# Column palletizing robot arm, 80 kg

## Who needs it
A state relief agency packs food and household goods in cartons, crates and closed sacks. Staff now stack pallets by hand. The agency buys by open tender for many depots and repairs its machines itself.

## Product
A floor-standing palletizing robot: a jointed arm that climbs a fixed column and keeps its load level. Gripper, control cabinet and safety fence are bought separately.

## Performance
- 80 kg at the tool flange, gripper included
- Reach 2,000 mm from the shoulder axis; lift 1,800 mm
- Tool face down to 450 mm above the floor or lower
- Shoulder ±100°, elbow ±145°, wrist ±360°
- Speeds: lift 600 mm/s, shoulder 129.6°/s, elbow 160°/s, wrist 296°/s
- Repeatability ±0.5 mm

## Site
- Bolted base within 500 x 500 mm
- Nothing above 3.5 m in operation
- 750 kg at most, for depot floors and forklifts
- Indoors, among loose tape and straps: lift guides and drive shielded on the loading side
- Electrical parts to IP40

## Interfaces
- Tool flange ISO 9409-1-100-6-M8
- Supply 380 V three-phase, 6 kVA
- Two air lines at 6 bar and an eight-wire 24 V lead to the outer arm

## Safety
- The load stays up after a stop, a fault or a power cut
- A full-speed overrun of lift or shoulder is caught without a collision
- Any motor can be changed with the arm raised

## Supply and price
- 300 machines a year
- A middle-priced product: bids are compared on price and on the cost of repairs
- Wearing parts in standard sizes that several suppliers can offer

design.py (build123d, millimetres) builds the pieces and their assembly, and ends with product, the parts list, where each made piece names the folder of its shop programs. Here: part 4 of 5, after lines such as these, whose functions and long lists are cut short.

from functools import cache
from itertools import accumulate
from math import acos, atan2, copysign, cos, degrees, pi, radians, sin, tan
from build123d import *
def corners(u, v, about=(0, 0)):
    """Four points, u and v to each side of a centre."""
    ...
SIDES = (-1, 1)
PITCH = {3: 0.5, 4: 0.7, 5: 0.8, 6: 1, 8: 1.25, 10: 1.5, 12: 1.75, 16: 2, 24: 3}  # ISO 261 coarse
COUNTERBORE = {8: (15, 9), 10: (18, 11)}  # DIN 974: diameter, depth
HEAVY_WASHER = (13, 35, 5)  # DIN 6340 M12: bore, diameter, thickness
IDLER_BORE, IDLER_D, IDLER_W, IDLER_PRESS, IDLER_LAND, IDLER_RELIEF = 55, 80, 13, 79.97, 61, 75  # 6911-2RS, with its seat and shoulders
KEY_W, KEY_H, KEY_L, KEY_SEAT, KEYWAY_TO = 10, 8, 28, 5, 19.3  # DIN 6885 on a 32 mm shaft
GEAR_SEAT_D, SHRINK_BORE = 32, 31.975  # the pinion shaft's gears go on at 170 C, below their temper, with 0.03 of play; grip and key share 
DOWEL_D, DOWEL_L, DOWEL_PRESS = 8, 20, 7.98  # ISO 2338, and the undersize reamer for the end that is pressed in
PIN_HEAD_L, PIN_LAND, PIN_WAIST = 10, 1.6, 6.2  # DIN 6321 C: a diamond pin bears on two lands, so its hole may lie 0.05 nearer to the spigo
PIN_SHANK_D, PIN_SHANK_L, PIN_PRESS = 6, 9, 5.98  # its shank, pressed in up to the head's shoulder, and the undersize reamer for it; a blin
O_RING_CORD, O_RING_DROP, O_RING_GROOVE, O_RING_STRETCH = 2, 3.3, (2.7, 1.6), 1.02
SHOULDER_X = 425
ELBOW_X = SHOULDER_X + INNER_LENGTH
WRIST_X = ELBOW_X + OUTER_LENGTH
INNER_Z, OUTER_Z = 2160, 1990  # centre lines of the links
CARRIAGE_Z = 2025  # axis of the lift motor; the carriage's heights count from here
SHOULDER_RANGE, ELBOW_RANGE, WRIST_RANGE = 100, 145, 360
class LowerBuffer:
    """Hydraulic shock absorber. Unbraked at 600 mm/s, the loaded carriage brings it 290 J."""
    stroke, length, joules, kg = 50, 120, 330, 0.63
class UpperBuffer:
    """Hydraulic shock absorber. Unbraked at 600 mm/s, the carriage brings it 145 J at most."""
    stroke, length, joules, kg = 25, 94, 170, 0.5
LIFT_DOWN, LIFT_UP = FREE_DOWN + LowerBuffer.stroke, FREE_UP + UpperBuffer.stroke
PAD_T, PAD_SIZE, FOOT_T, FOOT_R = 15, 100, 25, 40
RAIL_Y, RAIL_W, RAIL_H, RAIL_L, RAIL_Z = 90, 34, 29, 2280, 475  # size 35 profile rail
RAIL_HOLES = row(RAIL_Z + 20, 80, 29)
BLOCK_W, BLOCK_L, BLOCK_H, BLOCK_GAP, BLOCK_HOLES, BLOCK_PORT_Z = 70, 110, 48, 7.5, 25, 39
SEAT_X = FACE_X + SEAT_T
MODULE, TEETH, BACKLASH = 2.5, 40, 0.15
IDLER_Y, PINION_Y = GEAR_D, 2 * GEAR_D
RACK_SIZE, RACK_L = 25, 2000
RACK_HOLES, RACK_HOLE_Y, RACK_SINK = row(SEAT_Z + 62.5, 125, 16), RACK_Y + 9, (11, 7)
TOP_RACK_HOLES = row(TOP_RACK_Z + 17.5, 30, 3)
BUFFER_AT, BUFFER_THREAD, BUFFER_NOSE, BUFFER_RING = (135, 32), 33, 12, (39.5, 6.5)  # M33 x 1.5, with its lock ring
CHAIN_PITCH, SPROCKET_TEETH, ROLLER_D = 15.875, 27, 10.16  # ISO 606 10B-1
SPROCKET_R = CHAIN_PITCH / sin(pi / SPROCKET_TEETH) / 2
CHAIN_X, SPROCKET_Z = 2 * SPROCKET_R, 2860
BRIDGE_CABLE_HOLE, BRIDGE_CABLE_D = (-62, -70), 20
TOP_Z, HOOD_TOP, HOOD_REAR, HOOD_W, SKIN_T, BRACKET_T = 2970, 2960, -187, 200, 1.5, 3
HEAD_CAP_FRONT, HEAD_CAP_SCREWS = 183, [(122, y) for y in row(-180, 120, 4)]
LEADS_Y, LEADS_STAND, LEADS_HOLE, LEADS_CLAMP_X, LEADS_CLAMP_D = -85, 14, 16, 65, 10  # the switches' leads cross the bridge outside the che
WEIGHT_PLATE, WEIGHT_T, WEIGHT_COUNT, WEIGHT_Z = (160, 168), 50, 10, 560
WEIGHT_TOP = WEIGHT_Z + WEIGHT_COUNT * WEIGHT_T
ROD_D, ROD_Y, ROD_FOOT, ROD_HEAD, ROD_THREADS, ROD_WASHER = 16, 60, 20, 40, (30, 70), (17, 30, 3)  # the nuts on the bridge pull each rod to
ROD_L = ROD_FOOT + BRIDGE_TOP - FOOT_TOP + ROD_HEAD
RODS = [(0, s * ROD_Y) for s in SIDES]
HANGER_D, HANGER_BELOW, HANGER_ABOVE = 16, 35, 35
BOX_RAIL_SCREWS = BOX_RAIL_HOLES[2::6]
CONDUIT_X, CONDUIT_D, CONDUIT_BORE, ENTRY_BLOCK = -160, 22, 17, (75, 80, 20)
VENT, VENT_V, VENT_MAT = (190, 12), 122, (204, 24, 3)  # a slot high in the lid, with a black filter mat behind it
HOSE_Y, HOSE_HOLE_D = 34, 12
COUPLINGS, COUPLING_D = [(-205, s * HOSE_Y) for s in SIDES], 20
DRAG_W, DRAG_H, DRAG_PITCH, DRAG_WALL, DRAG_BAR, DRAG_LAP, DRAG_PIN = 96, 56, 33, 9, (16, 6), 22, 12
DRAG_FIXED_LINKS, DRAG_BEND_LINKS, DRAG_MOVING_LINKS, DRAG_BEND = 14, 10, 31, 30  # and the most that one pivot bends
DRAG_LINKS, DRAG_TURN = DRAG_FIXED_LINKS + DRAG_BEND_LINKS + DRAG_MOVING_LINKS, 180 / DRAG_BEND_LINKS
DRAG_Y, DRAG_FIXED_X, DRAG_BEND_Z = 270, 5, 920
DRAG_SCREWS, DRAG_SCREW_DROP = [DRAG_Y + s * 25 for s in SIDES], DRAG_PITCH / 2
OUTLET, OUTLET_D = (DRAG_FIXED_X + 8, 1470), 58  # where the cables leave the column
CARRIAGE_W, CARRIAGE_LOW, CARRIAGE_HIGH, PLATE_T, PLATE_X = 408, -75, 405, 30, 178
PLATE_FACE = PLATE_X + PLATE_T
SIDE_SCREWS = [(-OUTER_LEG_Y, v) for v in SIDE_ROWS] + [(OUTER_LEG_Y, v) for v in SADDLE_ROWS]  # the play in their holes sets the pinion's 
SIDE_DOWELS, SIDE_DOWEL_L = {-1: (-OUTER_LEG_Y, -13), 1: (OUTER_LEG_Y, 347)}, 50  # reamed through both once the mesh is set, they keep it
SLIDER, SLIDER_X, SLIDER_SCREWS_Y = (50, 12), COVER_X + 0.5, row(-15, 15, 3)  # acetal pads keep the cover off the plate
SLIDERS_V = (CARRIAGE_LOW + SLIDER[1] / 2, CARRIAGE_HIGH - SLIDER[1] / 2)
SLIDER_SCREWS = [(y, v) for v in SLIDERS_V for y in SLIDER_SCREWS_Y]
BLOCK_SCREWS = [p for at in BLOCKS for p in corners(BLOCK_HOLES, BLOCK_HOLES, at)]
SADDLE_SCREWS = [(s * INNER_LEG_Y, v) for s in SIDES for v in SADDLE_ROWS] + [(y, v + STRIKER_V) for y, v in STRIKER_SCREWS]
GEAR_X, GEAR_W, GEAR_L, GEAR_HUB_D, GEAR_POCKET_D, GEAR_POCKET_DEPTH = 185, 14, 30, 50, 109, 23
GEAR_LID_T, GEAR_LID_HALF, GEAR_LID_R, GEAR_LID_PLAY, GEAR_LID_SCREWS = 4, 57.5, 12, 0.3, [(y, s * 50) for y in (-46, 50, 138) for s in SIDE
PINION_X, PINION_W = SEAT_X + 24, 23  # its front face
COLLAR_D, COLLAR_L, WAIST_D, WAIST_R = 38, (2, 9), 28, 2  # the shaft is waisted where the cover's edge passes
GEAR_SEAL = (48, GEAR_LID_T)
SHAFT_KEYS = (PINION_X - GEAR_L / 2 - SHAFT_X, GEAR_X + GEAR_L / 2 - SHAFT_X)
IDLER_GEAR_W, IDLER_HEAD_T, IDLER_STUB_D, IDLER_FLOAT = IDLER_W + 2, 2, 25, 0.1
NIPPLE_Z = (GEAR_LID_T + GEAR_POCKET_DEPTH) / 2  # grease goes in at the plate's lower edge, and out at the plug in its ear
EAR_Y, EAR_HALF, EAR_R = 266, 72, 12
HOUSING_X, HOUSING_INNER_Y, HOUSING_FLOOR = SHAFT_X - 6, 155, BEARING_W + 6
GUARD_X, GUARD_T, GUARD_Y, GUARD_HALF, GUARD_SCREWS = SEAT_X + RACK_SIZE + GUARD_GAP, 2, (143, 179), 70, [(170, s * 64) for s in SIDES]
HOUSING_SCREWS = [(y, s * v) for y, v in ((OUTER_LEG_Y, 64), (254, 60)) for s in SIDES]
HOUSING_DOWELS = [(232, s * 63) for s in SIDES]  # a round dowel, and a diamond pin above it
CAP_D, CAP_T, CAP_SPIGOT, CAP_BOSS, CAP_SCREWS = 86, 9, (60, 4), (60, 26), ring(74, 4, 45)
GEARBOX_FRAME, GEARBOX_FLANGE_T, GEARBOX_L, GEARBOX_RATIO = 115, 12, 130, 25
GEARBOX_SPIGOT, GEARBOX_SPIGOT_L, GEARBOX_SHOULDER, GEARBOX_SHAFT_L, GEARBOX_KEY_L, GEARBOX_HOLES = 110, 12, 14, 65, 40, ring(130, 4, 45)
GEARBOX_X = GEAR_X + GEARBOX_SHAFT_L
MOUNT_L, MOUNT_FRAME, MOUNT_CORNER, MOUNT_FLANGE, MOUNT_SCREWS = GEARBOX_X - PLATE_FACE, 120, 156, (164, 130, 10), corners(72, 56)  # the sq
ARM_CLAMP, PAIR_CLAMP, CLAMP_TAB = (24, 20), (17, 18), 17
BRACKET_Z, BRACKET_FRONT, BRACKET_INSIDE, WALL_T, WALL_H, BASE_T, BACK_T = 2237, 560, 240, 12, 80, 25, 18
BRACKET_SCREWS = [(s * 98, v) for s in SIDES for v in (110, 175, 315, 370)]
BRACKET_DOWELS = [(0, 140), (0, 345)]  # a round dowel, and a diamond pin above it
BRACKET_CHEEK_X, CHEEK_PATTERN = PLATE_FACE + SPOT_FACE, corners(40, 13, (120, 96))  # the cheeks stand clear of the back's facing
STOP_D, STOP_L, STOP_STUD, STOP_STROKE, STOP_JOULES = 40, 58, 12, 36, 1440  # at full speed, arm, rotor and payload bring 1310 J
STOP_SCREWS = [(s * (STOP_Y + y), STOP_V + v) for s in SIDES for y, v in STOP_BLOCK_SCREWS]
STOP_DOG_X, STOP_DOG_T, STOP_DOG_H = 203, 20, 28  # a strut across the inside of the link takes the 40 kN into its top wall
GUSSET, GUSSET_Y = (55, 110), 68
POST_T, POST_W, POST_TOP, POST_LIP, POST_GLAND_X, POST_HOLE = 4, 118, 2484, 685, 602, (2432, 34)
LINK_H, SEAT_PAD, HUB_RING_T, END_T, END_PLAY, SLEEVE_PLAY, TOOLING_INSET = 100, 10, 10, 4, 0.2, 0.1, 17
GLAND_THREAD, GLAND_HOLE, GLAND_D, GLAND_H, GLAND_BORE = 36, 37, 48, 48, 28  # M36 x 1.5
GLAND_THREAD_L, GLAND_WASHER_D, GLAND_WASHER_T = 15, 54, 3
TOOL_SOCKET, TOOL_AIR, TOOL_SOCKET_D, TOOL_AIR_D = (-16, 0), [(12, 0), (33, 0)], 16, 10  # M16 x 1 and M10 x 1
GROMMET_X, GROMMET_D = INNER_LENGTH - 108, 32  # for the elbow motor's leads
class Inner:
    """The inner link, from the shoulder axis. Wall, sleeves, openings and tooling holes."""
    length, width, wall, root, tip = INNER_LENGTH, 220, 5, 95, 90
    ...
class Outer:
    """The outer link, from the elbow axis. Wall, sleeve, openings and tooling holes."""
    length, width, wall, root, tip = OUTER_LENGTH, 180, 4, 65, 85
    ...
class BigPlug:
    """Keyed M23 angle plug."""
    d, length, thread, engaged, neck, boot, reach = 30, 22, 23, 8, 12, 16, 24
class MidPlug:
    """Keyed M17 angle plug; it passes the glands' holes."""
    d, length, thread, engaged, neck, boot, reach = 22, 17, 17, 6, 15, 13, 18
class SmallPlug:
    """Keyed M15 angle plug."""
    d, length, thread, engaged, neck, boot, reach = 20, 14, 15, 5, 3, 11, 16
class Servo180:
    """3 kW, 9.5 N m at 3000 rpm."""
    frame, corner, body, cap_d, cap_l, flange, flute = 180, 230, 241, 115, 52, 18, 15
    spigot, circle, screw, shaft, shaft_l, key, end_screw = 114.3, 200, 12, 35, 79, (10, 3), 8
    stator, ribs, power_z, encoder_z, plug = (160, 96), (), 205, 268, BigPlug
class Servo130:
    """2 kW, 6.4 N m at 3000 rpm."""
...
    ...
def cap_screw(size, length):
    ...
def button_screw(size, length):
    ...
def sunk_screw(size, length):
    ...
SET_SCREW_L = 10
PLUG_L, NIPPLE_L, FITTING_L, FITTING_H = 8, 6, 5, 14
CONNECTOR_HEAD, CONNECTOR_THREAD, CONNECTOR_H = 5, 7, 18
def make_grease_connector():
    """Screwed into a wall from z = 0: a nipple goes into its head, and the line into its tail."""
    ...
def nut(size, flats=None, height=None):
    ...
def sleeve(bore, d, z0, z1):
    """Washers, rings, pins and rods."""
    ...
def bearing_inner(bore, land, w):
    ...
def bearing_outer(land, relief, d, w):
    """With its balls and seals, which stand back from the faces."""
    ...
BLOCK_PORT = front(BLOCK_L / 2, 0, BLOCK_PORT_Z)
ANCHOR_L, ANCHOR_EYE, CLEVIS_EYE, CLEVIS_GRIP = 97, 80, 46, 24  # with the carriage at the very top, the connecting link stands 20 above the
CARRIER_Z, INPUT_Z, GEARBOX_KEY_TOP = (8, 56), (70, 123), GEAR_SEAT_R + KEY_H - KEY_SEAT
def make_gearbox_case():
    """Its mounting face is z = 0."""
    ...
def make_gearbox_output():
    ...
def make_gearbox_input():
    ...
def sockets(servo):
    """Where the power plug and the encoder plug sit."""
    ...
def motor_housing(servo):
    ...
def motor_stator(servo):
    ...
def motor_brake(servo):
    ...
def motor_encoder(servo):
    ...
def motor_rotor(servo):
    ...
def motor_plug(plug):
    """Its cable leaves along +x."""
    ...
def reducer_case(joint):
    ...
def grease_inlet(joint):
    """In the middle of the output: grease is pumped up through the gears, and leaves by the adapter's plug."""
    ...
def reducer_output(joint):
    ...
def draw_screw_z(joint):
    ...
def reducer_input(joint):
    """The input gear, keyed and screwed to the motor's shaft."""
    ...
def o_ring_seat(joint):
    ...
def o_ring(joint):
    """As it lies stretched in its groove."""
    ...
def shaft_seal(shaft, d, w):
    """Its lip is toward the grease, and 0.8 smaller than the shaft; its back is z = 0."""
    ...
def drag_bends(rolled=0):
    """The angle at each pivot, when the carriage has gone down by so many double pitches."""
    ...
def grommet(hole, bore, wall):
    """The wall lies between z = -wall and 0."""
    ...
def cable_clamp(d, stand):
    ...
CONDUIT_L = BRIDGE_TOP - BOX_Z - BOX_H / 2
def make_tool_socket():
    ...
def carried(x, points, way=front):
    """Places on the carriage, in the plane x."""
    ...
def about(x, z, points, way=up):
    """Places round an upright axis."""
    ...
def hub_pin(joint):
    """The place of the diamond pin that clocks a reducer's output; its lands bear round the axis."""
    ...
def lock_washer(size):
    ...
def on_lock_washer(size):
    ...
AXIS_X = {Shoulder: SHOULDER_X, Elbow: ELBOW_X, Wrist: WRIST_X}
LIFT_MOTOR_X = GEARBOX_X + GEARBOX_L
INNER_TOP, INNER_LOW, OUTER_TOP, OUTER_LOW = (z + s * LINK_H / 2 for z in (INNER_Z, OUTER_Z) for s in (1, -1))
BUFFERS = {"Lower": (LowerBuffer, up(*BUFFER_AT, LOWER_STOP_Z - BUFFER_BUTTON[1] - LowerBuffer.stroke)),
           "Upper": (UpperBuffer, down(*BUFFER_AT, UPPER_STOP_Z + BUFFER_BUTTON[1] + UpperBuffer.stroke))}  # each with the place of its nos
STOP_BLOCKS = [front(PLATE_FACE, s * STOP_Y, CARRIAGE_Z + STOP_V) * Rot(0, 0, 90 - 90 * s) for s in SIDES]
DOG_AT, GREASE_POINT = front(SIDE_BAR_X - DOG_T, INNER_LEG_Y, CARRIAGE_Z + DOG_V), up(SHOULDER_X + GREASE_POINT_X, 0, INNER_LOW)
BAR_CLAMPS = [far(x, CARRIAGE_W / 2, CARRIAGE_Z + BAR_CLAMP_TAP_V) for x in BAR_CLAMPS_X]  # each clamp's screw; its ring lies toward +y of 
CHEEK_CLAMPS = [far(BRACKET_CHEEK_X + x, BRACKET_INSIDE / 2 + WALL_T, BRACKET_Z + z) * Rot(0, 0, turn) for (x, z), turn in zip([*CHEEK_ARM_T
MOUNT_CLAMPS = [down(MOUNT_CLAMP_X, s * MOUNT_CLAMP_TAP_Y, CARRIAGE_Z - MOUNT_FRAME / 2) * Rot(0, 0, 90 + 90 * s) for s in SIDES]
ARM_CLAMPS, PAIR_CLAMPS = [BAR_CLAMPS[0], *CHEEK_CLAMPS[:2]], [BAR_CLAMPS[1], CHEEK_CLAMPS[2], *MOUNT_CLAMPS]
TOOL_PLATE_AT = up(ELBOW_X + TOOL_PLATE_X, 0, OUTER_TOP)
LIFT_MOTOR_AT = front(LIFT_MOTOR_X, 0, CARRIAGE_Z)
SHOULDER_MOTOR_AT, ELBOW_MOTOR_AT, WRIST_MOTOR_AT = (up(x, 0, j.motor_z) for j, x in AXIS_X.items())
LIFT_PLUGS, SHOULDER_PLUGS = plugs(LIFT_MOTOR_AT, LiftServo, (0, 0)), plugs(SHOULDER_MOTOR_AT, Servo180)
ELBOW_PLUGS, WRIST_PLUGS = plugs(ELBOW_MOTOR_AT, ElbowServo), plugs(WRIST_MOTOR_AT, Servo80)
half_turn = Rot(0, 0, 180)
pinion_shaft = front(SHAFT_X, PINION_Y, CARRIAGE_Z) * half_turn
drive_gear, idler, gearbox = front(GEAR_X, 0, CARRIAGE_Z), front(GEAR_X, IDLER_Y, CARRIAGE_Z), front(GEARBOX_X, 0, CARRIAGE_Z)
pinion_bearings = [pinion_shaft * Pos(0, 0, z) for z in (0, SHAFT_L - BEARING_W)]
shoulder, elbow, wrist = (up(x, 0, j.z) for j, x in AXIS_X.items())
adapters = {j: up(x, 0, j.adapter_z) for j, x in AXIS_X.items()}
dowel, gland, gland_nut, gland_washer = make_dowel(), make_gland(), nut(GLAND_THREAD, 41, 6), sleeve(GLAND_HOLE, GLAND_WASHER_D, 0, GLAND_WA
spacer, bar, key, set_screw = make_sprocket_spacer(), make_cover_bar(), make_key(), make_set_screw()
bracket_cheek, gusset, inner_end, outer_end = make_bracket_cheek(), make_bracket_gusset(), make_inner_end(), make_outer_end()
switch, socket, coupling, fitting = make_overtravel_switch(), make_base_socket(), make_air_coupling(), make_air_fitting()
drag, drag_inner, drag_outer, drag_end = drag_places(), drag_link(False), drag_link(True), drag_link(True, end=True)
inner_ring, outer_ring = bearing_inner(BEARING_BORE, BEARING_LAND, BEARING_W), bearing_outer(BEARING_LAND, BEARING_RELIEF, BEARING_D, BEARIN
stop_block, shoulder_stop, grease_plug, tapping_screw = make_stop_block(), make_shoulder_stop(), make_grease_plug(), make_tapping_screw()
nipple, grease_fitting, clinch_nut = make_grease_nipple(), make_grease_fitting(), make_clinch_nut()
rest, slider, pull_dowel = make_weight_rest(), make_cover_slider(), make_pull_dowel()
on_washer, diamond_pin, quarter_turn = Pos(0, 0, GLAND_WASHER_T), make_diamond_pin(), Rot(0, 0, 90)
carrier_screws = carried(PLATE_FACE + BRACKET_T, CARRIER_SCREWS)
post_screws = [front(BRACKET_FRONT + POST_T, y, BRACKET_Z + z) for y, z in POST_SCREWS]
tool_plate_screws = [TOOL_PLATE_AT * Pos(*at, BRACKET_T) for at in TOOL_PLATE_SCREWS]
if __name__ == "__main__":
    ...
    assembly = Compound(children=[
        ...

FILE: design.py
        *[at * pull_dowel for at in carried(PLATE_FACE - SIDE_DOWEL_L, SIDE_DOWELS.values())],  # Side dowel
        *[front(SLIDER_X, 0, CARRIAGE_Z + v) * slider for v in SLIDERS_V],  # Cover slider
        *[at * cap_screw(4, 30) for at in carried(PLATE_FACE, SLIDER_SCREWS)],  # Slider screw
        down(PLATE_X + NIPPLE_Z, IDLER_Y, CARRIAGE_Z + CARRIAGE_LOW) * nipple,  # Grease nipple-1
        far(PLATE_X + NIPPLE_Z, EAR_Y - 0.5, CARRIAGE_Z) * grease_plug,  # Gear grease plug-1
        front(PLATE_X, 0, CARRIAGE_Z) * make_gear_lid(),  # Gear lid-1
        rear(PLATE_X, PINION_Y, CARRIAGE_Z) * shaft_seal(COLLAR_D, *GEAR_SEAL),  # Gear seal-1
        *[at * sunk_screw(4, 10) for at in carried(PLATE_X, GEAR_LID_SCREWS, rear)],  # Gear lid screw
        front(HOUSING_X, 0, CARRIAGE_Z) * make_pinion_housing(),  # Pinion housing-1
        *[at * cap_screw(8, 45) for at in carried(PLATE_FACE, HOUSING_SCREWS)],  # Housing screw
        far(MESH_X, EAR_Y, CARRIAGE_Z) * nipple,  # Rack nipple-1
        front(GUARD_X, 0, CARRIAGE_Z) * make_pinion_guard(),  # Pinion guard-1
        *[at * sunk_screw(3, 8) for at in carried(GUARD_X + GUARD_T, GUARD_SCREWS)],  # Guard screw
        *[at * dowel for at in carried(PLATE_X - DOWEL_L / 2, HOUSING_DOWELS[:1])],  # Housing dowel
        *[at * quarter_turn * diamond_pin for at in carried(PLATE_X, HOUSING_DOWELS[1:], rear)],  # Housing diamond pin
        front(PLATE_FACE, PINION_Y, CARRIAGE_Z) * make_bearing_cap(),  # Bearing cap-1
        *[front(PLATE_FACE + CAP_T, PINION_Y + y, CARRIAGE_Z + v) * cap_screw(6, 16) for y, v in CAP_SCREWS],  # Cap screw
        pinion_shaft * make_pinion_shaft(),  # Pinion shaft-1
        *[pinion_shaft * front(GEAR_SEAT_R - KEY_SEAT, 0, z) * key for z in SHAFT_KEYS],  # Key
        rear(PINION_X, PINION_Y, CARRIAGE_Z) * make_pinion(),  # Pinion-1
        *[at * outer_ring for at in pinion_bearings],  # Pinion bearing outer
        *[at * inner_ring for at in pinion_bearings],  # Pinion bearing inner
        front(GEAR_X, PINION_Y, CARRIAGE_Z) * half_turn * make_transfer_gear(),  # Transfer gear-1
        drive_gear * make_drive_gear(),  # Drive gear-1
        *[drive_gear * at * set_screw for at in set_screws(GEARBOX_KEY_TOP + SET_SCREW_L, GEAR_SEAT_R + SET_SCREW_L)],  # Gear set screw
        idler * Rot(0, 0, 180 / TEETH) * make_idler_gear(),  # Idler gear-1
        idler * bearing_outer(IDLER_LAND, IDLER_RELIEF, IDLER_D, IDLER_W),  # Idler bearing outer-1
        idler * bearing_inner(IDLER_BORE, IDLER_LAND, IDLER_W),  # Idler bearing inner-1
        idler * Pos(0, 0, -IDLER_FLOAT) * make_idler_pin(),  # Idler pin-1
        front(PLATE_FACE, IDLER_Y, CARRIAGE_Z) * sleeve(*HEAVY_WASHER[:2], 0, HEAVY_WASHER[2]),  # Idler washer-1
        front(PLATE_FACE + HEAVY_WASHER[2], IDLER_Y, CARRIAGE_Z) * cap_screw(12, 30),  # Idler screw-1
        gearbox * make_gearbox_case(),  # Gearbox case-1
        gearbox * make_gearbox_output(),  # Gearbox output-1
        gearbox * make_gearbox_input(),  # Gearbox input-1
        *[at * cap_screw(8, 55) for at in carried(PLATE_FACE + COUNTERBORE[8][1], GEARBOX_HOLES, rear)],  # Gearbox screw
        *[at * nut(8) for at in carried(GEARBOX_X + GEARBOX_FLANGE_T, GEARBOX_HOLES)],  # Gearbox nut
        front(PLATE_FACE, 0, CARRIAGE_Z) * make_gearbox_mount(),  # Gearbox mount-1
        *[at * cap_screw(8, 25) for at in carried(PLATE_FACE + MOUNT_FLANGE[2], MOUNT_SCREWS)],  # Mount screw
        LIFT_MOTOR_AT * motor_housing(LiftServo),  # Lift motor-1
        LIFT_MOTOR_AT * motor_stator(LiftServo),  # Lift stator-1
        LIFT_MOTOR_AT * motor_rotor(LiftServo),  # Lift rotor-1
        LIFT_MOTOR_AT * motor_brake(LiftServo),  # Lift brake-1
        LIFT_MOTOR_AT * motor_encoder(LiftServo),  # Lift encoder-1
        *[at * motor_plug(BigPlug) for at in LIFT_PLUGS],  # Lift plug
        *[LIFT_MOTOR_AT * Pos(*at, LiftServo.flange) * cap_screw(8, 30) for at in motor_holes(LiftServo)],  # Lift motor screw
        front(PLATE_FACE, 0, CARRIAGE_Z) * make_chain_carrier(),  # Chain carrier-1
        *[at * lock_washer(6) for at in carrier_screws],  # Carrier lock washer
        *[at * on_lock_washer(6) * button_screw(6, 12) for at in carrier_screws],  # Carrier screw
        *[at * Pos(0, CLAMP_TAB) * cable_clamp(*ARM_CLAMP) for at in ARM_CLAMPS],  # Cable clamp
        *[at * Pos(0, CLAMP_TAB) * cable_clamp(*PAIR_CLAMP) for at in PAIR_CLAMPS],  # Pair clamp
        *[at * Pos(0, 0, 2) * button_screw(6, 10) for at in BAR_CLAMPS + MOUNT_CLAMPS],  # Clamp screw
        *[at * Pos(0, 0, 2) * button_screw(5, 12) for at in CHEEK_CLAMPS],  # Cheek clamp screw
        *[at * stop_block for at in STOP_BLOCKS],  # Stop block
        *[at * sunk_screw(8, 40) for at in carried(PLATE_X, STOP_SCREWS, rear)],  # Stop block screw
        *[at * STOP_FOOT * shoulder_stop for at in STOP_BLOCKS],  # Shoulder stop

        front(PLATE_FACE, 0, CARRIAGE_Z) * make_bracket_back(),  # Bracket back-1
        up(SHOULDER_X, 0, BRACKET_Z) * make_bracket_base(),  # Bracket base-1
        *[near(BRACKET_CHEEK_X, s * (BRACKET_INSIDE + WALL_T) / 2 + WALL_T / 2, BRACKET_Z) * bracket_cheek for s in SIDES],  # Bracket cheek
        front(BRACKET_FRONT - WALL_T, 0, BRACKET_Z) * make_bracket_wall(),  # Bracket wall-1
        *[near(PLATE_FACE + BACK_T, s * GUSSET_Y - WALL_T / 2, BRACKET_Z) * Rot(180, 0, 0) * gusset for s in SIDES],  # Bracket gusset
        *[at * cap_screw(12, 40) for at in carried(PLATE_FACE + BACK_T, BRACKET_SCREWS)],  # Bracket screw
        *[at * dowel for at in carried(PLATE_FACE - DOWEL_L / 2, BRACKET_DOWELS[:1])],  # Bracket dowel
        *[at * quarter_turn * diamond_pin for at in carried(PLATE_FACE, BRACKET_DOWELS[1:])],  # Bracket diamond pin
        up(BRACKET_FRONT, 0, BRACKET_Z) * make_cable_post(),  # Cable post-1
        *[at * lock_washer(6) for at in post_screws],  # Post lock washer
        *[at * on_lock_washer(6) * button_screw(6, 12) for at in post_screws],  # Post screw
        up(POST_GLAND_X, 0, POST_TOP) * on_washer * gland,  # Post gland-1
        up(POST_GLAND_X, 0, POST_TOP) * gland_washer,  # Post gland washer-1
        down(POST_GLAND_X, 0, POST_TOP - POST_T) * gland_nut,  # Post gland nut-1
        front(BRACKET_FRONT + POST_T, 0, POST_HOLE[0]) * grommet(POST_HOLE[1], POST_HOLE[1] - 6, POST_T),  # Post grommet-1
        shoulder * reducer_case(Shoulder),  # Shoulder reducer case-1
        shoulder * reducer_output(Shoulder),  # Shoulder reducer output-1
        shoulder * grease_inlet(Shoulder) * grease_fitting,  # Shoulder grease fitting-1
        shoulder * reducer_input(Shoulder),  # Shoulder input gear-1
        shoulder * Pos(0, 0, Shoulder.above - O_RING_DROP) * o_ring(Shoulder),  # Shoulder O-ring-1
        adapters[Shoulder] * make_shoulder_adapter(),  # Shoulder adapter-1
        adapters[Shoulder] * Pos(0, 0, seal_top(Shoulder)) * shaft_seal(Shoulder.sleeve, *Shoulder.seal),  # Shoulder seal-1
        adapters[Shoulder] * plug_place(Shoulder, PLUG_SEATS[Shoulder] - 1) * grease_plug,  # Shoulder grease plug-1
        *[at * cap_screw(10, 65) for at in about(SHOULDER_X, Shoulder.z + SHOULDER_FLANGE_T, case_holes(Shoulder))],  # Shoulder case screw
        up(SHOULDER_X, 0, Shoulder.adapter_top) * make_motor_plate(),  # Motor plate-1
        *[at * cap_screw(10, 50) for at in about(SHOULDER_X, Shoulder.motor_z - COUNTERBORE[10][1], MOTOR_PLATE_SCREWS)],  # Motor plate screw
        SHOULDER_MOTOR_AT * motor_housing(Servo180),  # Shoulder motor-1
        SHOULDER_MOTOR_AT * motor_stator(Servo180),  # Shoulder stator-1
        SHOULDER_MOTOR_AT * motor_rotor(Servo180),  # Shoulder rotor-1
        SHOULDER_MOTOR_AT * motor_brake(Servo180),  # Shoulder brake-1
        SHOULDER_MOTOR_AT * motor_encoder(Servo180),  # Shoulder encoder-1
        *[at * motor_plug(BigPlug) for at in SHOULDER_PLUGS],  # Shoulder plug
        *[SHOULDER_MOTOR_AT * Pos(*at, Servo180.flange) * cap_screw(12, 40) for at in motor_holes(Servo180)],  # Shoulder motor screw
        down(SHOULDER_X, 0, draw_screw_z(Shoulder)) * cap_screw(8, 25),  # Shoulder draw screw-1

        up(SHOULDER_X, 0, INNER_Z) * make_inner_tube(),  # Inner tube-1
        *[front(x, 0, INNER_Z) * inner_end for x in (SHOULDER_X - Inner.root, ELBOW_X + Inner.tip - END_T)],  # Inner end
        up(SHOULDER_X, 0, INNER_LOW) * make_inner_sleeve(),  # Inner sleeve-1
        up(ELBOW_X, 0, INNER_LOW) * make_inner_tip_sleeve(),  # Inner tip sleeve-1
        up(SHOULDER_X, 0, INNER_TOP) * make_inner_root_seat(),  # Inner root seat-1
        down(SHOULDER_X, 0, INNER_TOP) * make_inner_hub_ring(),  # Inner hub ring-1
        down(ELBOW_X, 0, INNER_LOW) * make_inner_tip_seat(),  # Inner tip seat-1
        *[at * cap_screw(12, 40) for at in about(SHOULDER_X, INNER_TOP - HUB_RING_T, hub_holes(Shoulder), down)],  # Shoulder hub screw
        hub_pin(Shoulder) * diamond_pin,  # Shoulder dowel-1
        front(SHOULDER_X + STOP_DOG_X - STOP_DOG_T / 2, 0, INNER_TOP - Inner.wall - END_PLAY - STOP_DOG_H / 2) * make_stop_dog(),  # Stop dog-1
        GREASE_POINT * make_grease_connector(),  # Grease connector-1
        GREASE_POINT * down(0, 0, -CONNECTOR_HEAD) * nipple,  # Shoulder grease nipple-1
        *[up(SHOULDER_X + x, 0, INNER_TOP) * on_washer * gland for x in Inner.glands],  # Inner gland
        *[up(SHOULDER_X + x, 0, INNER_TOP) * gland_washer for x in Inner.glands],  # Inner gland washer
        *[down(SHOULDER_X + x, 0, INNER_TOP - Inner.wall) * gland_nut for x in Inner.glands],  # Inner gland nut
        up(SHOULDER_X + GROMMET_X, 0, INNER_TOP) * grommet(GROMMET_D, GROMMET_D - 6, Inner.wall),  # Elbow grommet-1
        elbow * reducer_case(Elbow),  # Elbow reducer case-1
        elbow * reducer_output(Elbow),  # Elbow reducer output-1
        elbow * grease_inlet(Elbow) * nipple,  # Elbow grease nipple-1
        elbow * reducer_input(Elbow),  # Elbow input gear-1
        elbow * Pos(0, 0, Elbow.above - O_RING_DROP) * o_ring(Elbow),  # Elbow O-ring-1
        adapters[Elbow] * make_elbow_adapter(),  # Elbow adapter-1
        adapters[Elbow] * Pos(0, 0, seal_top(Elbow)) * shaft_seal(Elbow.sleeve, *Elbow.seal),  # Elbow seal-1
        adapters[Elbow] * plug_place(Elbow, PLUG_SEATS[Elbow] - 1) * grease_plug,  # Elbow grease plug-1
        *[at * cap_screw(6, 45) for at in about(ELBOW_X, Elbow.z - Elbow.flange, case_holes(Elbow), down)],  # Elbow case screw
        ELBOW_MOTOR_AT * motor_housing(ElbowServo),  # Elbow motor-1
        ELBOW_MOTOR_AT * motor_stator(ElbowServo),  # Elbow stator-1
        ELBOW_MOTOR_AT * motor_rotor(ElbowServo),  # Elbow rotor-1
        ELBOW_MOTOR_AT * motor_brake(ElbowServo),  # Elbow brake-1
        ELBOW_MOTOR_AT * motor_encoder(ElbowServo),  # Elbow encoder-1
        *[at * motor_plug(MidPlug) for at in ELBOW_PLUGS],  # Elbow plug
        *[ELBOW_MOTOR_AT * Pos(*at, ElbowServo.flange) * cap_screw(8, 30) for at in motor_holes(ElbowServo)],  # Elbow motor screw
        down(ELBOW_X, 0, draw_screw_z(Elbow)) * cap_screw(6, 20),  # Elbow draw screw-1

        up(ELBOW_X, 0, OUTER_Z) * make_outer_tube(),  # Outer tube-1
        *[front(x, 0, OUTER_Z) * outer_end for x in (ELBOW_X - Outer.root, WRIST_X + Outer.tip - END_T)],  # Outer end
        up(ELBOW_X, 0, OUTER_LOW) * make_outer_sleeve(),  # Outer sleeve-1
        up(ELBOW_X, 0, OUTER_TOP) * make_outer_root_seat(),  # Outer root seat-1
        down(ELBOW_X, 0, OUTER_TOP) * make_outer_hub_ring(),  # Outer hub ring-1
        down(WRIST_X, 0, OUTER_LOW) * make_outer_tip_seat(),  # Outer tip seat-1
        *[at * cap_screw(10, 35) for at in about(ELBOW_X, OUTER_TOP - HUB_RING_T, hub_holes(Elbow), down)],  # Elbow hub screw
        hub_pin(Elbow) * diamond_pin,  # Elbow dowel-1
        *[up(ELBOW_X + x, 0, OUTER_TOP) * on_washer * gland for x in Outer.glands],  # Outer gland
        *[up(ELBOW_X + x, 0, OUTER_TOP) * gland_washer for x in Outer.glands],  # Outer gland washer
        *[down(ELBOW_X + x, 0, OUTER_TOP - Outer.wall) * gland_nut for x in Outer.glands],  # Outer gland nut
        TOOL_PLATE_AT * make_tool_plate(),  # Tool plate-1
        *[at * lock_washer(4) for at in tool_plate_screws],  # Tool plate lock washer
        *[at * on_lock_washer(4) * button_screw(4, 8) for at in tool_plate_screws],  # Tool plate screw
        TOOL_PLATE_AT * Pos(*TOOL_SOCKET, BRACKET_T) * make_tool_socket(),  # Tool socket-1
        *[TOOL_PLATE_AT * Pos(*at, BRACKET_T) * fitting for at in TOOL_AIR],  # Air fitting
        TOOL_PLATE_AT * down(*TOOL_SOCKET) * nut(TOOL_SOCKET_D, 19, 4),  # Tool socket nut-1
        *[TOOL_PLATE_AT * down(*at) * nut(TOOL_AIR_D, 13, 4) for at in TOOL_AIR],  # Air fitting nut
        wrist * reducer_case(Wrist),  # Wrist reducer case-1
        wrist * reducer_output(Wrist),  # Wrist reducer output-1
        wrist * grease_inlet(Wrist) * nipple,  # Wrist grease nipple-1
        wrist * reducer_input(Wrist),  # Wrist input gear-1
        wrist * Pos(0, 0, Wrist.above - O_RING_DROP) * o_ring(Wrist),  # Wrist O-ring-1
        adapters[Wrist] * make_wrist_adapter(),  # Wrist adapter-1
        adapters[Wrist] * Pos(0, 0, seal_top(Wrist)) * shaft_seal(Wrist.sleeve, *Wrist.seal),  # Wrist seal-1
        adapters[Wrist] * plug_place(Wrist, PLUG_SEATS[Wrist] - 1) * grease_plug,  # Wrist grease plug-1
        wrist * Pos(0, 0, -DRUM_H) * make_wrist_drum(),  # Wrist drum-1
        *[at * cap_screw(5, 40) for at in about(WRIST_X, Wrist.z - Wrist.flange - DRUM_WEB, case_holes(Wrist), down)],  # Wrist case screw
        WRIST_MOTOR_AT * motor_housing(Servo80),  # Wrist motor-1
        WRIST_MOTOR_AT * motor_stator(Servo80),  # Wrist stator-1
        WRIST_MOTOR_AT * motor_rotor(Servo80),  # Wrist rotor-1
        WRIST_MOTOR_AT * motor_brake(Servo80),  # Wrist brake-1

        WRIST_MOTOR_AT * motor_encoder(Servo80),  # Wrist encoder-1
        *[at * motor_plug(SmallPlug) for at in WRIST_PLUGS],  # Wrist plug
        *[WRIST_MOTOR_AT * Pos(*at, Servo80.flange) * cap_screw(6, 20) for at in motor_holes(Servo80)],  # Wrist motor screw
        down(WRIST_X, 0, draw_screw_z(Wrist)) * cap_screw(5, 20),  # Wrist draw screw-1
        up(WRIST_X, 0, TOOL_Z) * make_tool_flange(),  # Tool flange-1
        *[at * cap_screw(8, 20) for at in about(WRIST_X, TOOL_Z + TOOL_COUNTERBORE[1], hub_holes(Wrist), down)],  # Flange screw
        hub_pin(Wrist) * diamond_pin,  # Wrist dowel-1
    ])

    # ============================================================ the product
    RED, BLACK, PLAIN, DARK = "#e82024 paint", "#1e1e1e paint", "steel", "blackened steel"
    MILD, SHEET, ALUMINIUM, SHAFTING, GEARING = "mild steel S235", "steel DC01", "aluminium 6061-T6", "steel C45", "case-hardening steel 16MnCr5"
    COUNT = {}

    def made(material, finish, *names, **words):
        """A name may come with its number of copies."""
        counted = dict(n if isinstance(n, tuple) else (n, 1) for n in names)
        COUNT.update(counted)
        return {n: {"folder": n.lower().replace(" ", "_"), "material": material, "finish": finish, **words} for n in counted}

    def bought(name, what, count=1, **words):
        COUNT[name] = count
        return {name: {"bought": what, **words}}

    def screws(*rows):
        dark = lambda name, what: what.startswith(("ISO7380", "ISO4762")) and name not in ("Earth screw", "Elbow case screw")
        return {k: v for name, what, count in rows for k, v in bought(name, what, count, **({"finish": DARK} if dark(name, what) else {})).items()}

    def every(*names):
        return [f"{n}-{i + 1}" for n in names for i in range(COUNT[n])]

    def threads(d, pitch, places, length, male=False):
        """Each runs from its place along that place's z."""
        return [{"male": male, "d": d, "pitch": pitch, "from": list(at.position), "to": list((at * Pos(0, 0, length)).position)} for at in places]

    def servo_pieces(axis, servo, what, kg, brake="spring brake 24 V"):
        what += f", thermal protector, {brake}, 23-bit multi-turn absolute encoder"
        plug = servo.plug
        return {
            **bought(f"{axis} motor", what, finish=BLACK, material="aluminium", grams=310 * kg, threads=threads(plug.thread, 1, sockets(servo), plug.engaged, True)),
            **bought(f"{axis} stator", what, finish="copper", material="steel", grams=300 * kg),
            **bought(f"{axis} rotor", what, finish=PLAIN, material="steel", grams=250 * kg, threads=threads(servo.end_screw, PITCH[servo.end_screw], [up(0, 0, -servo.shaft_l)], 20)),
            **bought(f"{axis} brake", what, finish=DARK, material="steel", grams=125 * kg),
            **bought(f"{axis} encoder", what, finish="green plastic", grams=15 * kg),
            **bought(f"{axis} plug", f"keyed M{plug.thread} angle plug", 2, finish=BLACK, material="zinc", grams=2 * plug.d, threads=threads(plug.thread, 1, [up()], plug.engaged))}

    def grease_plug_piece(name):
        return bought(name, "taper screw plug DIN 906 M10x1", finish=DARK, material="steel", threads=threads(10, 1, [down()], PLUG_L, True))

    def nipple_piece(name, count=1):
        return bought(name, "flush grease nipple DIN 3405 A M6x1", count, finish="zinc steel", material="steel", threads=threads(6, 1, [down()], NIPPLE_L, True))

    def fitting_piece(name, count=4):
        return bought(name, "push-in fitting M6x1, for a 4 mm grease line", count, finish="nickel", material="brass", threads=threads(6, 1, [down()], FITTING_L, True))

    def buffer_pieces(end, buffer):
        what = f"hydraulic shock absorber M33x1.5, {buffer.stroke} stroke, {buffer.joules} J, with return spring and built-in stop"
        return {
            **bought(f"{end} buffer", what, finish=DARK, material="steel", grams=850 * buffer.kg, threads=threads(BUFFER_THREAD, 1.5, [down()], buffer.length, True)),
            **bought(f"{end} buffer rod", what, finish=PLAIN, material="hardened steel", grams=150 * buffer.kg)}

    def joint_pieces(axis, joint, size, kg):
        what = f"two-stage cycloidal reducer, {size} class, {joint.ratio}:1, with angular-contact main bearings and output seal"
        hub = threads(joint.hub_screw, PITCH[joint.hub_screw], about(0, -joint.face, hub_holes(joint)), 2 * joint.hub_screw)
        inlet = threads(6, 1, [up(*grease_inlet(joint).position)], NIPPLE_L + 2)
        return {
            **bought(f"{axis} reducer case", what, finish="bright steel", material="steel", grams=330 * kg),
            **bought(f"{axis} reducer output", what, finish="bright steel", material="steel", grams=620 * kg, threads=hub + inlet),
            **bought(f"{axis} input gear", what, finish=PLAIN, material="steel", grams=50 * kg),
            **bought(f"{axis} O-ring", f"O-ring {round(o_ring_seat(joint) / O_RING_STRETCH)} x {O_RING_CORD}, NBR 70", finish="black rubber", material="rubber NBR"),
            **bought(f"{axis} seal", f"radial shaft seal DIN 3760 A {joint.sleeve}x{joint.seal[0]}x{joint.seal[1]}", finish="black rubber", material="rubber NBR", grams=20),
            **grease_plug_piece(f"{axis} grease plug"), **nipple_piece(f"{axis} grease nipple"),
            **diamond_pin_piece(f"{axis} dowel")}

    def diamond_pin_piece(name):
        return bought(name, f"diamond locating pin DIN 6321 C, head {DOWEL_D} g6 x {PIN_HEAD_L}, shank {PIN_SHANK_D} n6 x {PIN_SHANK_L}", finish=PLAIN, material="hardened steel")

    def lock_washers(*rows):
        """One under each screw of that name."""
        return {k: v for name, size in rows for k, v in bought(
            f"{name} lock washer", f"serrated lock washer DIN 9250 S M{size}", COUNT[f"{name} screw"], finish=DARK, material="spring steel").items()}

    def lock_nut(name, d, pitch, height, count=1, finish="nickel"):
        return bought(name, f"lock nut M{d}x{pitch}", count, finish=finish, material="brass", threads=threads(d, pitch, [up()], height))

    def gland_piece(name, count=1):
        gland = bought(name, "swivel conduit gland M36x1.5 for NW 26, with a slit multi-hole insert that grips the leads", count, finish="black plastic", material="PA6", grams=45, threads=threads(GLAND_THREAD, 1.5, [down()], GLAND_THREAD_L, True))
        washer = bought(f"{name} washer", "washer for an M36 cable gland", count, finish="nickel", material="brass")
        return {**gland, **washer, **lock_nut(f"{name} nut", GLAND_THREAD, 1.5, 6, count, BLACK)}

    def grommet_piece(name, hole, count=1):
        return bought(name, f"cable grommet for a {hole} mm hole", count, finish="black rubber", material="rubber EPDM")

    DOWEL = f"ISO2338 {DOWEL_D}x{DOWEL_L}"
    GUIDE = f"linear guide, size 35 profile rail {RAIL_L} with two preloaded, wiper-sealed blocks"
    IDLER_BEARING = f"deep groove ball bearing 6911-2RS, {IDLER_BORE} x {IDLER_D} x {IDLER_W}"
    CHAIN_LINK, CHAIN_LOOK = "connecting link ISO 606 10B-1", {"finish": DARK, "material": "hardened steel"}
    BASE_SOCKET, SOCKET_LOOK = "heavy-duty connector, size 10B bulkhead housing, keyed, with earth contact", {"finish": BLACK, "material": "aluminium", "grams": 180}
    GEARBOX = f"planetary servo gearbox, {GEARBOX_FRAME} frame, two-stage, {GEARBOX_RATIO}:1, 330 N m, {GEAR_SEAT_D} mm shaft in taper-roller bearings for 9 kN radial"
    DRAG_CHAIN, DRAG_LOOK = f"cable drag chain, 44 x 78 inside, pitch {DRAG_PITCH}, bars that snap open", {"finish": "#2a2a2a plastic", "material": "PA6-GF30"}
    pieces = {
        **made(MILD, RED, "Foot plate", threads=threads(ROD_D, PITCH[ROD_D], about(0, 0, RODS), FOOT_T)),
        **made(MILD, RED, "Column", ("Foot pad", 4), ("Side rib", 4), ("Rear rib", 2), "Riser tube", "Control tube", "Face tube", "Head ring", "Seat plate",
               ("Eye boss", 2), ("Stop lug", 2), "Inner tube", ("Inner end", 2), "Stop dog", "Inner sleeve", "Inner tip sleeve", "Inner root seat", "Inner tip seat",
               "Outer tube", ("Outer end", 2), "Outer sleeve", "Outer root seat", "Outer tip seat"),
        **made(MILD, BLACK, "Head bridge", "Sprocket cheek", "Slide cheek", "Head plate", "Head cap", "Hood stay", "Socket plate", "Chain duct", "Saddle plate", "Long side bar", "Short side bar",
               "Front plate", ("Stop block", 2), "Chain carrier", "Bracket back", "Bracket base", ("Bracket cheek", 2), "Bracket wall", ("Bracket gusset", 2), "Cable post"),
        **made(MILD, "grey paint", ("Weight plate", WEIGHT_COUNT)),
        **made(SHEET, BLACK, "Front cover", "Hood", ("Hood side", 2)),
        **made(SHEET, "#f4f4f2 paint", "Junction box", "Box lid"),
        **made(MILD, "zinc steel", "Tool plate", "Pinion guard", "Gear lid", ("Weight rest", 2), "Striker", "Parking dog", "Top rack", "Air bracket", "Inner hub ring", "Outer hub ring"),
        **made(SHAFTING, PLAIN, ("Guide rod", 2), threads=[t for at, length in zip((up(), down(0, 0, ROD_L)), ROD_THREADS) for t in threads(ROD_D, PITCH[ROD_D], [at], length, True)]),
        **made(SHAFTING, DARK, "Sprocket axle", ("Sprocket spacer", 2), "Idler pin", "Bearing cap", "Tool flange"),
        **made("alloy steel 42CrMo4", PLAIN, "Pinion shaft"),
        **made(GEARING, PLAIN, "Pinion", "Transfer gear", "Idler gear", "Drive gear"),
        **made(ALUMINIUM, "aluminium", "Box rail", "Entry block", ("Cover bar", 2), "Gearbox mount", "Shoulder adapter", "Motor plate", "Elbow adapter", "Wrist adapter"),
        **made(ALUMINIUM, BLACK, "Pinion housing", "Wrist drum"),
        **made("acetal (POM)", "white plastic", ("Weight bush", 4), ("Cover slider", 2)),
        **made("FR4", "green", "Column board"),

        **servo_pieces("Lift", LiftServo, "AC servo motor, 130 frame, 2 kW, 6.4 N m, 3000 rpm, 380 V", 11, "spring brake 24 V for at least 9 N m"),
        **servo_pieces("Shoulder", Servo180, "AC servo motor, 180 frame, 3 kW, 9.5 N m, 3000 rpm, 380 V", 20),
        **servo_pieces("Elbow", ElbowServo, "AC servo motor, 130 frame, 2 kW, 6.4 N m, 3000 rpm, 380 V", 11),
        **servo_pieces("Wrist", Servo80, "AC servo motor, 80 frame, 750 W, 2.4 N m, 3000 rpm, at least 3200 rpm in short moves, 380 V", 3),
        **joint_pieces("Shoulder", Shoulder, "125N", 14.5),
        **joint_pieces("Elbow", Elbow, "42N", 6.7),
        **joint_pieces("Wrist", Wrist, "25N", 4),
        **bought("Gearbox case", GEARBOX, finish="aluminium", material="steel", grams=5000, threads=threads(8, PITCH[8], about(0, GEARBOX_L, motor_holes(Servo130), down), 22)),
        **bought("Gearbox output", GEARBOX, finish=PLAIN, material="steel", grams=2900),
        **bought("Gearbox input", GEARBOX, finish=PLAIN, material="steel", grams=500),
        **bought("Rail", GUIDE, 2, finish=PLAIN, material="steel", grams=14350),
        **bought("Guide block", GUIDE, 4, finish=PLAIN, material="steel", grams=1150, threads=threads(8, PITCH[8], about(0, BLOCK_H, corners(BLOCK_HOLES, BLOCK_HOLES), down), 12) + threads(6, 1, [BLOCK_PORT], -7)),
        **bought("Rack", f"straight rack, module {MODULE}, {RACK_SIZE} x {RACK_SIZE} x {RACK_L}, hardened and ground", finish=DARK, material="hardened steel", grams=8600),
        **bought("Sprocket", f"idler sprocket 10B-1, {SPROCKET_TEETH} teeth, hardened, with two bearing seats", finish=DARK, material="hardened steel", grams=1150),
        **bought("Chain anchor", "chain anchor bolt M12 for 10B-1", finish="zinc steel", material="steel", threads=threads(12, PITCH[12], [up(0, 0, -ANCHOR_L)], ANCHOR_L + 24, True)),
        **bought("Chain clevis", "chain anchor M16 female for 10B-1", finish="zinc steel", material="steel", threads=threads(HANGER_D, PITCH[HANGER_D], [up()], CLEVIS_GRIP)),
        **bought("Anchor link", CHAIN_LINK, **CHAIN_LOOK), **bought("Anchor link plate", f"press-fit plate and spring clip of a {CHAIN_LINK}", **CHAIN_LOOK),
        **bought("Clevis link", CHAIN_LINK, **CHAIN_LOOK), **bought("Clevis link plate", f"press-fit plate and spring clip of a {CHAIN_LINK}", **CHAIN_LOOK),
        **buffer_pieces("Lower", LowerBuffer), **buffer_pieces("Upper", UpperBuffer),
        **bought("Shoulder stop", f"single-use crash damper {STOP_D} x {STOP_L}, {STOP_STROKE} stroke, {STOP_JOULES} J, with an M{STOP_STUD} stud", 2, finish=BLACK, material="aluminium", grams=110,
                 threads=threads(STOP_STUD, PITCH[STOP_STUD], [down()], STOP_STUD, True)),
        **bought("Buffer ring", "lock ring M33x1.5", 2, finish=DARK, material="steel", threads=threads(BUFFER_THREAD, 1.5, [up()], BUFFER_RING[1])),
        **bought("Overtravel switch", "flat inductive proximity switch 32 x 20 x 8, flush, 7 mm, PNP, normally closed, 24 V 200 mA", 2, finish="nickel", material="zinc", grams=30),
        **bought("Eye bolt", "swivel eye bolt M24", 2, finish="zinc steel", material="steel", threads=threads(24, PITCH[24], [down()], 36, True)),
        **bought("Drag end link", DRAG_CHAIN, 2, **DRAG_LOOK, threads=threads(5, PITCH[5], [down(DRAG_SCREW_DROP, y - DRAG_Y, DRAG_H / 2) for y in DRAG_SCREWS], DRAG_BAR[1])),
        **bought("Drag inner link", DRAG_CHAIN, DRAG_LINKS // 2, **DRAG_LOOK), **bought("Drag outer link", DRAG_CHAIN, DRAG_LINKS // 2 - 1, **DRAG_LOOK),
        **bought("Conduit", "corrugated steel conduit with M22x1.5 end fittings", finish="bright steel", material="steel", grams=120, threads=threads(CONDUIT_D, 1.5, [up(0, 0, -CONDUIT_L - 10)], ENTRY_BLOCK[2] + 10, True)),
        **bought("Vent mat", "self-adhesive filter mat {} x {} x {}".format(*VENT_MAT), finish="black plastic", material="foam", grams=1),
        **bought("Power socket", f"{BASE_SOCKET}, 400 V, crimp modules for 3 x 40 A and 20 x 16 A", **SOCKET_LOOK),
        **bought("Signal socket", f"{BASE_SOCKET}, 250 V, crimp insert for 42 x 10 A", **SOCKET_LOOK),
        **bought("Earth lug", "toothed ring terminal M5, for 4 mm2", finish="tin", material="copper"),
        **nipple_piece("Grease nipple"), **nipple_piece("Rack nipple"), **nipple_piece("Guide nipple", 4), **grease_plug_piece("Gear grease plug"),
        **fitting_piece("Bar fitting"), **fitting_piece("Block fitting"), **fitting_piece("Shoulder grease fitting", 1),
        **bought("Grease connector", "bulkhead connector M10x1, from an M6x1 nipple to a 4 mm grease line", finish="nickel", material="brass",
                 threads=threads(10, 1, [up()], CONNECTOR_THREAD, True) + threads(6, 1, [up(0, 0, -CONNECTOR_HEAD)], NIPPLE_L + 2)),
        **bought("Gear seal", f"grease seal G {COLLAR_D}x{GEAR_SEAL[0]}x{GEAR_SEAL[1]}", finish="black rubber", material="rubber NBR", grams=5),
        **bought("Idler bearing outer", IDLER_BEARING, finish=PLAIN, material="steel", grams=130), **bought("Idler bearing inner", IDLER_BEARING, finish=PLAIN, material="steel", grams=55),
        **bought("Air coupling", "bulkhead quick coupling M20x1.5, for 6 mm hose, 10 bar", 2, finish="brass", material="brass", grams=160, threads=threads(COUPLING_D, 1.5, [down()], 14, True)),
        **bought("Air fitting", "bulkhead push-in fitting M10x1, for 6 mm hose, 10 bar", 2, finish="nickel", material="brass", threads=threads(TOOL_AIR_D, 1, [down()], 9, True)),
        **bought("Tool socket", "keyed panel socket M16x1, 8-pole, 24 V 3 A", finish="#6f9a86 plastic", material="PA6", grams=18, threads=threads(TOOL_SOCKET_D, 1, [down()], 10, True)),
        **bought("Cable clamp", f"cable clamp for a {ARM_CLAMP[0]} mm bundle", len(ARM_CLAMPS), finish="black plastic", material="PA6"),
        **bought("Pair clamp", f"cable clamp for a {PAIR_CLAMP[0]} mm bundle", len(PAIR_CLAMPS), finish="black plastic", material="PA6"),
        **bought("Lead clamp", f"cable clamp for a {LEADS_CLAMP_D} mm bundle", finish="black plastic", material="PA6"),
        **gland_piece("Post gland"), **gland_piece("Inner gland", 2), **gland_piece("Outer gland"),
        **grommet_piece("Bridge grommet", BRIDGE_CABLE_D), **grommet_piece("Hose grommet", HOSE_HOLE_D, 2), **grommet_piece("Outlet grommet", OUTLET_D),
        **grommet_piece("Post grommet", POST_HOLE[1]), **grommet_piece("Elbow grommet", GROMMET_D), **grommet_piece("Head grommet", LEADS_HOLE),
        **lock_nut("Conduit nut", CONDUIT_D, 1.5, 5), **lock_nut("Coupling nut", COUPLING_D, 1.5, 5, 2, "brass"),
        **lock_nut("Tool socket nut", TOOL_SOCKET_D, 1, 4), **lock_nut("Air fitting nut", TOOL_AIR_D, 1, 4, 2),
        **bought("Key", f"parallel key DIN 6885 A {KEY_W}x{KEY_H}x{KEY_L}", 2, finish=PLAIN, material="steel C45"),
        **bought("Axle washer", "heavy hardened washer DIN 6340 M12", finish=DARK, material="hardened steel"),
        **bought("Idler washer", "heavy hardened washer DIN 6340 M12", finish=DARK, material="hardened steel"),
        **bought("Side dowel", f"pull dowel ISO 8735 {DOWEL_D}x{SIDE_DOWEL_L}", 2, finish=PLAIN, material="hardened steel"),
        **diamond_pin_piece("Housing diamond pin"), **diamond_pin_piece("Bracket diamond pin"),
        **screws(  # cap screws are grade 12.9; machine screws and nuts take medium threadlocker, unless a lock washer or the toothed earth lug locks them
            ("Sprocket bearing outer", "BEARING 6005", 2), ("Sprocket bearing inner", "BEARING 6005", 2), ("Pinion bearing outer", "BEARING 6005", 2), ("Pinion bearing inner", "BEARING 6005", 2),
            ("Rail screw", "ISO4762 M8x25", 2 * len(RAIL_HOLES)), ("Rack screw", "ISO4762 M6x25", len(RACK_HOLES + TOP_RACK_HOLES)),
            ("Hanger rod", f"ROD M16x{WEIGHT_TOP + HANGER_ABOVE - WEIGHT_Z + HANGER_BELOW}", 1), ("Hanger nut", "ISO4032 M16", 3), ("Anchor nut", "ISO4032 M12", 3),
            ("Rod washer", "ISO7089 M16", 2), ("Rod nut", "ISO4032 M16", 4), ("Switch screw", "ISO10642 M3x16", 4), ("Lead clamp screw", "ISO7380 M6x12", 1),
            ("Head cap nut", "CLINCH M5", len(HEAD_CAP_SCREWS)), ("Head cap screw", "ISO7380 M5x10", len(HEAD_CAP_SCREWS)),
            ("Bridge screw", "ISO4762 M8x25", 4), ("Axle screw", "ISO4762 M12x30", 1), ("Head plate screw", "ISO7380 M5x12", 4), ("Hood screw", "ISO7380 M5x10", 4),
            ("Stay screw", "ISO7380 M5x8", 2), ("Bar screw", "ISO7380 M6x30", 4), ("Bar nut", "ISO4032 M6", 2), ("Cover screw", "ISO7380 M5x12", 6),
            ("Box rail screw", "ISO4762 M5x20", len(BOX_RAIL_SCREWS)), ("Box screw", "ISO7380 M6x12", 2), ("Standoff", "STANDOFF M3x10", len(STANDOFFS)), ("Board screw", "ISO4762 M3x6", len(STANDOFFS)),
            ("Lid screw", "TAPPING 3.5x9.5", 4), ("Socket plate screw", "ISO7380 M5x10", 4), ("Socket screw", "ISO4762 M4x8", 8), ("Air bracket screw", "ISO7380 M5x8", 2),
            ("Duct screw", "ISO7380 M5x8", 2), ("Fixed end screw", "ISO7380 M5x8", 2), ("Moving end screw", "ISO7380 M5x8", 2), ("Earth screw", "ISO7380 M5x6", 1),
            ("Block screw", "ISO4762 M8x16 with thread lock", len(BLOCK_SCREWS)), ("Saddle screw", "ISO4762 M8x16 with thread lock", len(SADDLE_SCREWS)),
            ("Slider screw", "ISO4762 M4x30", len(SLIDER_SCREWS)), ("Gear lid screw", "ISO10642 M4x10", len(GEAR_LID_SCREWS)),
            ("Side screw", "ISO4762 M8x45", len(SIDE_SCREWS)), ("Housing screw", "ISO4762 M8x45", 4), ("Housing dowel", DOWEL, 1),
            ("Cap screw", "ISO4762 M6x16", 4), ("Guard screw", "ISO10642 M3x8", 2), ("Idler screw", "ISO4762 M12x30", 1), ("Mount screw", "ISO4762 M8x25", 4),
            ("Gearbox screw", "ISO4762 M8x55", 4), ("Gearbox nut", "ISO4032 M8", 4), ("Gear set screw", f"ISO4026 M8x{SET_SCREW_L}", 2), ("Dog screw", "ISO4762 M8x20", 2), ("Dog washer", "ISO7089 M8", 2),
            ("Lift motor screw", "ISO4762 M8x30", 4), ("Carrier screw", "ISO7380 M6x12", 2), ("Clamp screw", "ISO7380 M6x10", 4), ("Cheek clamp screw", "ISO7380 M5x12", 3),
            ("Bracket screw", "ISO4762 M12x40", 8), ("Bracket dowel", DOWEL, 1), ("Post screw", "ISO7380 M6x12", 4), ("Stop block screw", "ISO10642 M8x40", len(STOP_SCREWS)),
            ("Shoulder case screw", "ISO4762 M10x65", CASE_SCREWS), ("Motor plate screw", "ISO4762 M10x50", 6), ("Shoulder motor screw", "ISO4762 M12x40", 4),
            ("Shoulder draw screw", "ISO4762 M8x25", 1), ("Shoulder hub screw", "ISO4762 M12x40", Shoulder.hub_count),
            ("Elbow case screw", "ISO4762 M6x45", CASE_SCREWS), ("Elbow motor screw", "ISO4762 M8x30", 4), ("Elbow draw screw", "ISO4762 M6x20", 1),
            ("Elbow hub screw", "ISO4762 M10x35", Elbow.hub_count), ("Tool plate screw", "ISO7380 M4x8", 4),
            ("Wrist case screw", "ISO4762 M5x40", CASE_SCREWS), ("Wrist motor screw", "ISO4762 M6x20", 4), ("Wrist draw screw", "ISO4762 M5x20", 1),
            ("Flange screw", "ISO4762 M8x20", Wrist.hub_count)),
        **lock_washers(("Head plate", 5), ("Hood", 5), ("Stay", 5), ("Cover", 5), ("Air bracket", 5), ("Duct", 5), ("Box", 6), ("Carrier", 6), ("Post", 6), ("Tool plate", 4)),
    }

    def motor_parts(axis):
        return every(*(f"{axis} {n}" for n in ("motor", "stator", "brake", "encoder")))

    def joint_parts(axis):
        """What stays with the link that carries the joint."""
        return motor_parts(axis) + every(*(f"{axis} {n}" for n in ("plug", "motor screw", "reducer case", "case screw", "O-ring", "adapter", "seal", "grease plug")))

    def link_parts(link):
        return every(*(f"{link} {n}" for n in ("tube", "end", "sleeve", "root seat", "hub ring", "tip seat", "gland", "gland washer", "gland nut")))

    bodies = {
        "frame": ["Column-1"],
        "counterweight": every("Weight plate", "Weight bush", "Hanger rod", "Hanger nut", "Chain clevis", "Clevis link", "Clevis link plate"),
        **{f"{end.lower()} buffer": every(f"{end} buffer rod") for end in BUFFERS},
        "sprocket": every("Sprocket", "Sprocket bearing outer"),
        "carriage": motor_parts("Lift") + joint_parts("Shoulder") + every(
            "Guide block", "Saddle plate", "Block screw", "Saddle screw", "Long side bar", "Short side bar", "Striker", "Chain anchor", "Anchor nut", "Front plate", "Side screw", "Grease nipple",
            "Anchor link", "Anchor link plate", "Block fitting", "Bar fitting", "Guide nipple", "Rack nipple", "Side dowel", "Cover slider", "Slider screw", "Gear lid", "Gear seal", "Gear lid screw", "Gear grease plug",
            "Pinion housing", "Housing screw", "Housing dowel", "Housing diamond pin", "Pinion guard", "Guard screw", "Bearing cap", "Cap screw", "Pinion bearing outer", "Idler bearing inner", "Idler pin", "Idler washer", "Idler screw",
            "Gearbox case", "Gearbox screw", "Gearbox nut", "Gearbox mount", "Mount screw", "Lift plug", "Lift motor screw", "Chain carrier", "Carrier screw", "Carrier lock washer", "Moving end screw",
            "Cable clamp", "Pair clamp", "Clamp screw", "Cheek clamp screw", "Parking dog", "Dog washer", "Dog screw", "Stop block", "Stop block screw",
            "Bracket back", "Bracket base", "Bracket cheek", "Bracket wall", "Bracket gusset", "Bracket screw", "Bracket dowel", "Bracket diamond pin", "Shoulder stop",
            "Cable post", "Post screw", "Post lock washer", "Post gland", "Post gland washer", "Post gland nut", "Post grommet", "Motor plate", "Motor plate screw") + ["Drag end link-2"],
        "pinion": every("Pinion shaft", "Key", "Pinion", "Pinion bearing inner", "Transfer gear"),
        "idler": every("Idler gear", "Idler bearing outer"),
        "drive gear": every("Gearbox output", "Drive gear", "Gear set screw"),
        "lift rotor": every("Lift rotor", "Gearbox input"),
        "inner link": link_parts("Inner") + joint_parts("Elbow") + every("Shoulder reducer output", "Shoulder grease nipple", "Shoulder hub screw", "Shoulder dowel", "Stop dog",
                                                                         "Shoulder grease fitting", "Grease connector", "Inner tip sleeve", "Elbow grommet"),
        "outer link": link_parts("Outer") + joint_parts("Wrist") + every("Elbow reducer output", "Elbow hub screw", "Elbow dowel", "Wrist drum", "Tool plate", "Tool plate screw", "Tool socket", "Air fitting",
                                                                         "Tool plate lock washer", "Tool socket nut", "Air fitting nut", "Elbow grease nipple"),
        "flange": every("Tool flange", "Wrist reducer output", "Wrist grease nipple", "Flange screw", "Wrist dowel"),
        **{f"{axis.lower()} rotor": every(f"{axis} rotor", f"{axis} input gear", f"{axis} draw screw") for axis in ("Shoulder", "Elbow", "Wrist")},
        **{f"drag {i}": [f"Drag {('outer', 'inner')[i % 2]} link-{(i + 1) // 2}"] for i in range(1, DRAG_LINKS - 1)},
    }
    drag_bodies = ["frame", *(f"drag {i}" for i in range(1, DRAG_LINKS - 1)), "carriage"]

    def joined(how, first, others):
        return [[first, other, how] for other in others]

    joins = [  # the welds are MAG fillets, but the hood's seams are TIG and the tubes are stitched; the sleeves' seams are ground flush under the seats; the gears' press fits are shrunk on
        # The seat plate is welded into the flare of the column's two corners, across its ends and round its windows; then the column is stress-relieved and straightened.
        *joined("weld", "Column-1", every("Foot plate", "Side rib", "Rear rib", "Riser tube", "Control tube", "Head ring", "Seat plate", "Eye boss")),
        *joined("weld", "Seat plate-1", every("Stop lug", "Face tube")),
        *joined("weld", "Foot plate-1", every("Foot pad", "Side rib", "Rear rib")),
        *joined("weld", "Head bridge-1", every("Sprocket cheek", "Slide cheek")), *joined("weld", "Hood-1", every("Hood side")),
        *joined("weld", "Bracket back-1", every("Bracket base", "Bracket cheek", "Bracket gusset")),
        *joined("weld", "Bracket base-1", every("Bracket cheek", "Bracket wall", "Bracket gusset")),
        *joined("weld", "Bracket wall-1", every("Bracket cheek")),
        *(j for link in ("Inner", "Outer") for j in joined("weld", f"{link} tube-1", every(*(f"{link} {n}" for n in ("end", "sleeve", "root seat", "tip seat"))))),
        # The sleeves take a full bevel weld to their seats: under a 4 mm fillet at the roots, and by TIG, flush with the bore, round the elbow's adapter.
        *([f"{link} sleeve-1", f"{link} root seat-1", "weld"] for link in ("Inner", "Outer")), *joined("weld", "Inner tube-1", every("Inner tip sleeve", "Stop dog")),
        ["Inner tip sleeve-1", "Inner tip seat-1", "weld"],
        *joined("press", "Sprocket-1", every("Sprocket bearing outer")), *joined("press", "Idler gear-1", every("Idler bearing outer")),
        *joined("press", "Pinion shaft-1", every("Pinion bearing inner", "Pinion", "Transfer gear")),
        *joined("press", "Front plate-1", every("Housing dowel", "Housing diamond pin", "Bracket dowel", "Bracket diamond pin", "Side dowel")), ["Gear lid-1", "Gear seal-1", "press"],
        *joined("press", "Junction box-1", every("Standoff")), *joined("press", "Head plate-1", every("Head cap nut")),
        ["Chain anchor-1", "Anchor link-1", "linked"], ["Chain clevis-1", "Clevis link-1", "linked"], *([f"{end} link-1", f"{end} link plate-1", "press"] for end in ("Anchor", "Clevis")),
        *joined("rests", "Foot plate-1", every("Weight rest")), ["Box lid-1", "Vent mat-1", "glue"],
        ["Inner root seat-1", "Shoulder dowel-1", "press"], ["Outer root seat-1", "Elbow dowel-1", "press"], ["Tool flange-1", "Wrist dowel-1", "press"],
        *([f"{axis} adapter-1", f"{axis} seal-1", "press"] for axis in ("Shoulder", "Elbow", "Wrist")),
    ]

    X, Y, Z, BACK, NEAR, DOWN = [1, 0, 0], [0, 1, 0], [0, 0, 1], [-1, 0, 0], [0, -1, 0], [0, 0, -1]

    def hinge(name, parent, at, axis, moves=None, reach=None):
        return {"name": name, "type": "hinge", "on": parent, "moves": moves or name, "at": at, "axis": axis, **({"range": [-reach, reach]} if reach else {})}

    AXES = [("Shoulder", Shoulder, "carriage", "inner link", SHOULDER_RANGE), ("Elbow", Elbow, "inner link", "outer link", ELBOW_RANGE), ("Wrist", Wrist, "outer link", "flange", WRIST_RANGE)]
    joints = [
        {"name": "lift", "type": "slide", "on": "frame", "moves": "carriage", "at": [SEAT_X + RAIL_H, 0, CARRIAGE_Z], "axis": Z, "range": [-LIFT_DOWN, LIFT_UP]},  # with both buffers pushed home
        *({"name": f"{end.lower()} buffer", "type": "slide", "on": "frame", "moves": f"{end.lower()} buffer", "at": list(at.position), "axis": list(Plane(at).z_dir), "range": [-buffer.stroke, 0]}
          for end, (buffer, at) in BUFFERS.items()),
        *(hinge(axis.lower(), parent, [AXIS_X[joint], 0, joint.z], Z, child, reach) for axis, joint, parent, child, reach in AXES),
        *(hinge(f"{axis.lower()} rotor", parent, [AXIS_X[joint], 0, joint.motor_z], Z) for axis, joint, parent, child, reach in AXES),
        hinge("pinion", "carriage", [PINION_X, PINION_Y, CARRIAGE_Z], X), hinge("idler", "carriage", [GEAR_X, IDLER_Y, CARRIAGE_Z], X),
        hinge("drive gear", "carriage", [GEAR_X, 0, CARRIAGE_Z], X), hinge("lift rotor", "carriage", [LIFT_MOTOR_X, 0, CARRIAGE_Z], X),
        {"name": "counterweight", "type": "slide", "on": "frame", "moves": "counterweight", "at": [0, 0, WEIGHT_TOP], "axis": Z, "range": [-LIFT_UP, LIFT_DOWN]},
        hinge("sprocket", "frame", [SPROCKET_R, 0, SPROCKET_Z], Y),
        *({**hinge(drag_bodies[i], drag_bodies[i - 1], list(drag[i].position), NEAR), "range": [-bend - 1, DRAG_BEND - bend], "limp": True} for i, bend in list(enumerate(drag_bends()))[1:-1]),
    ]
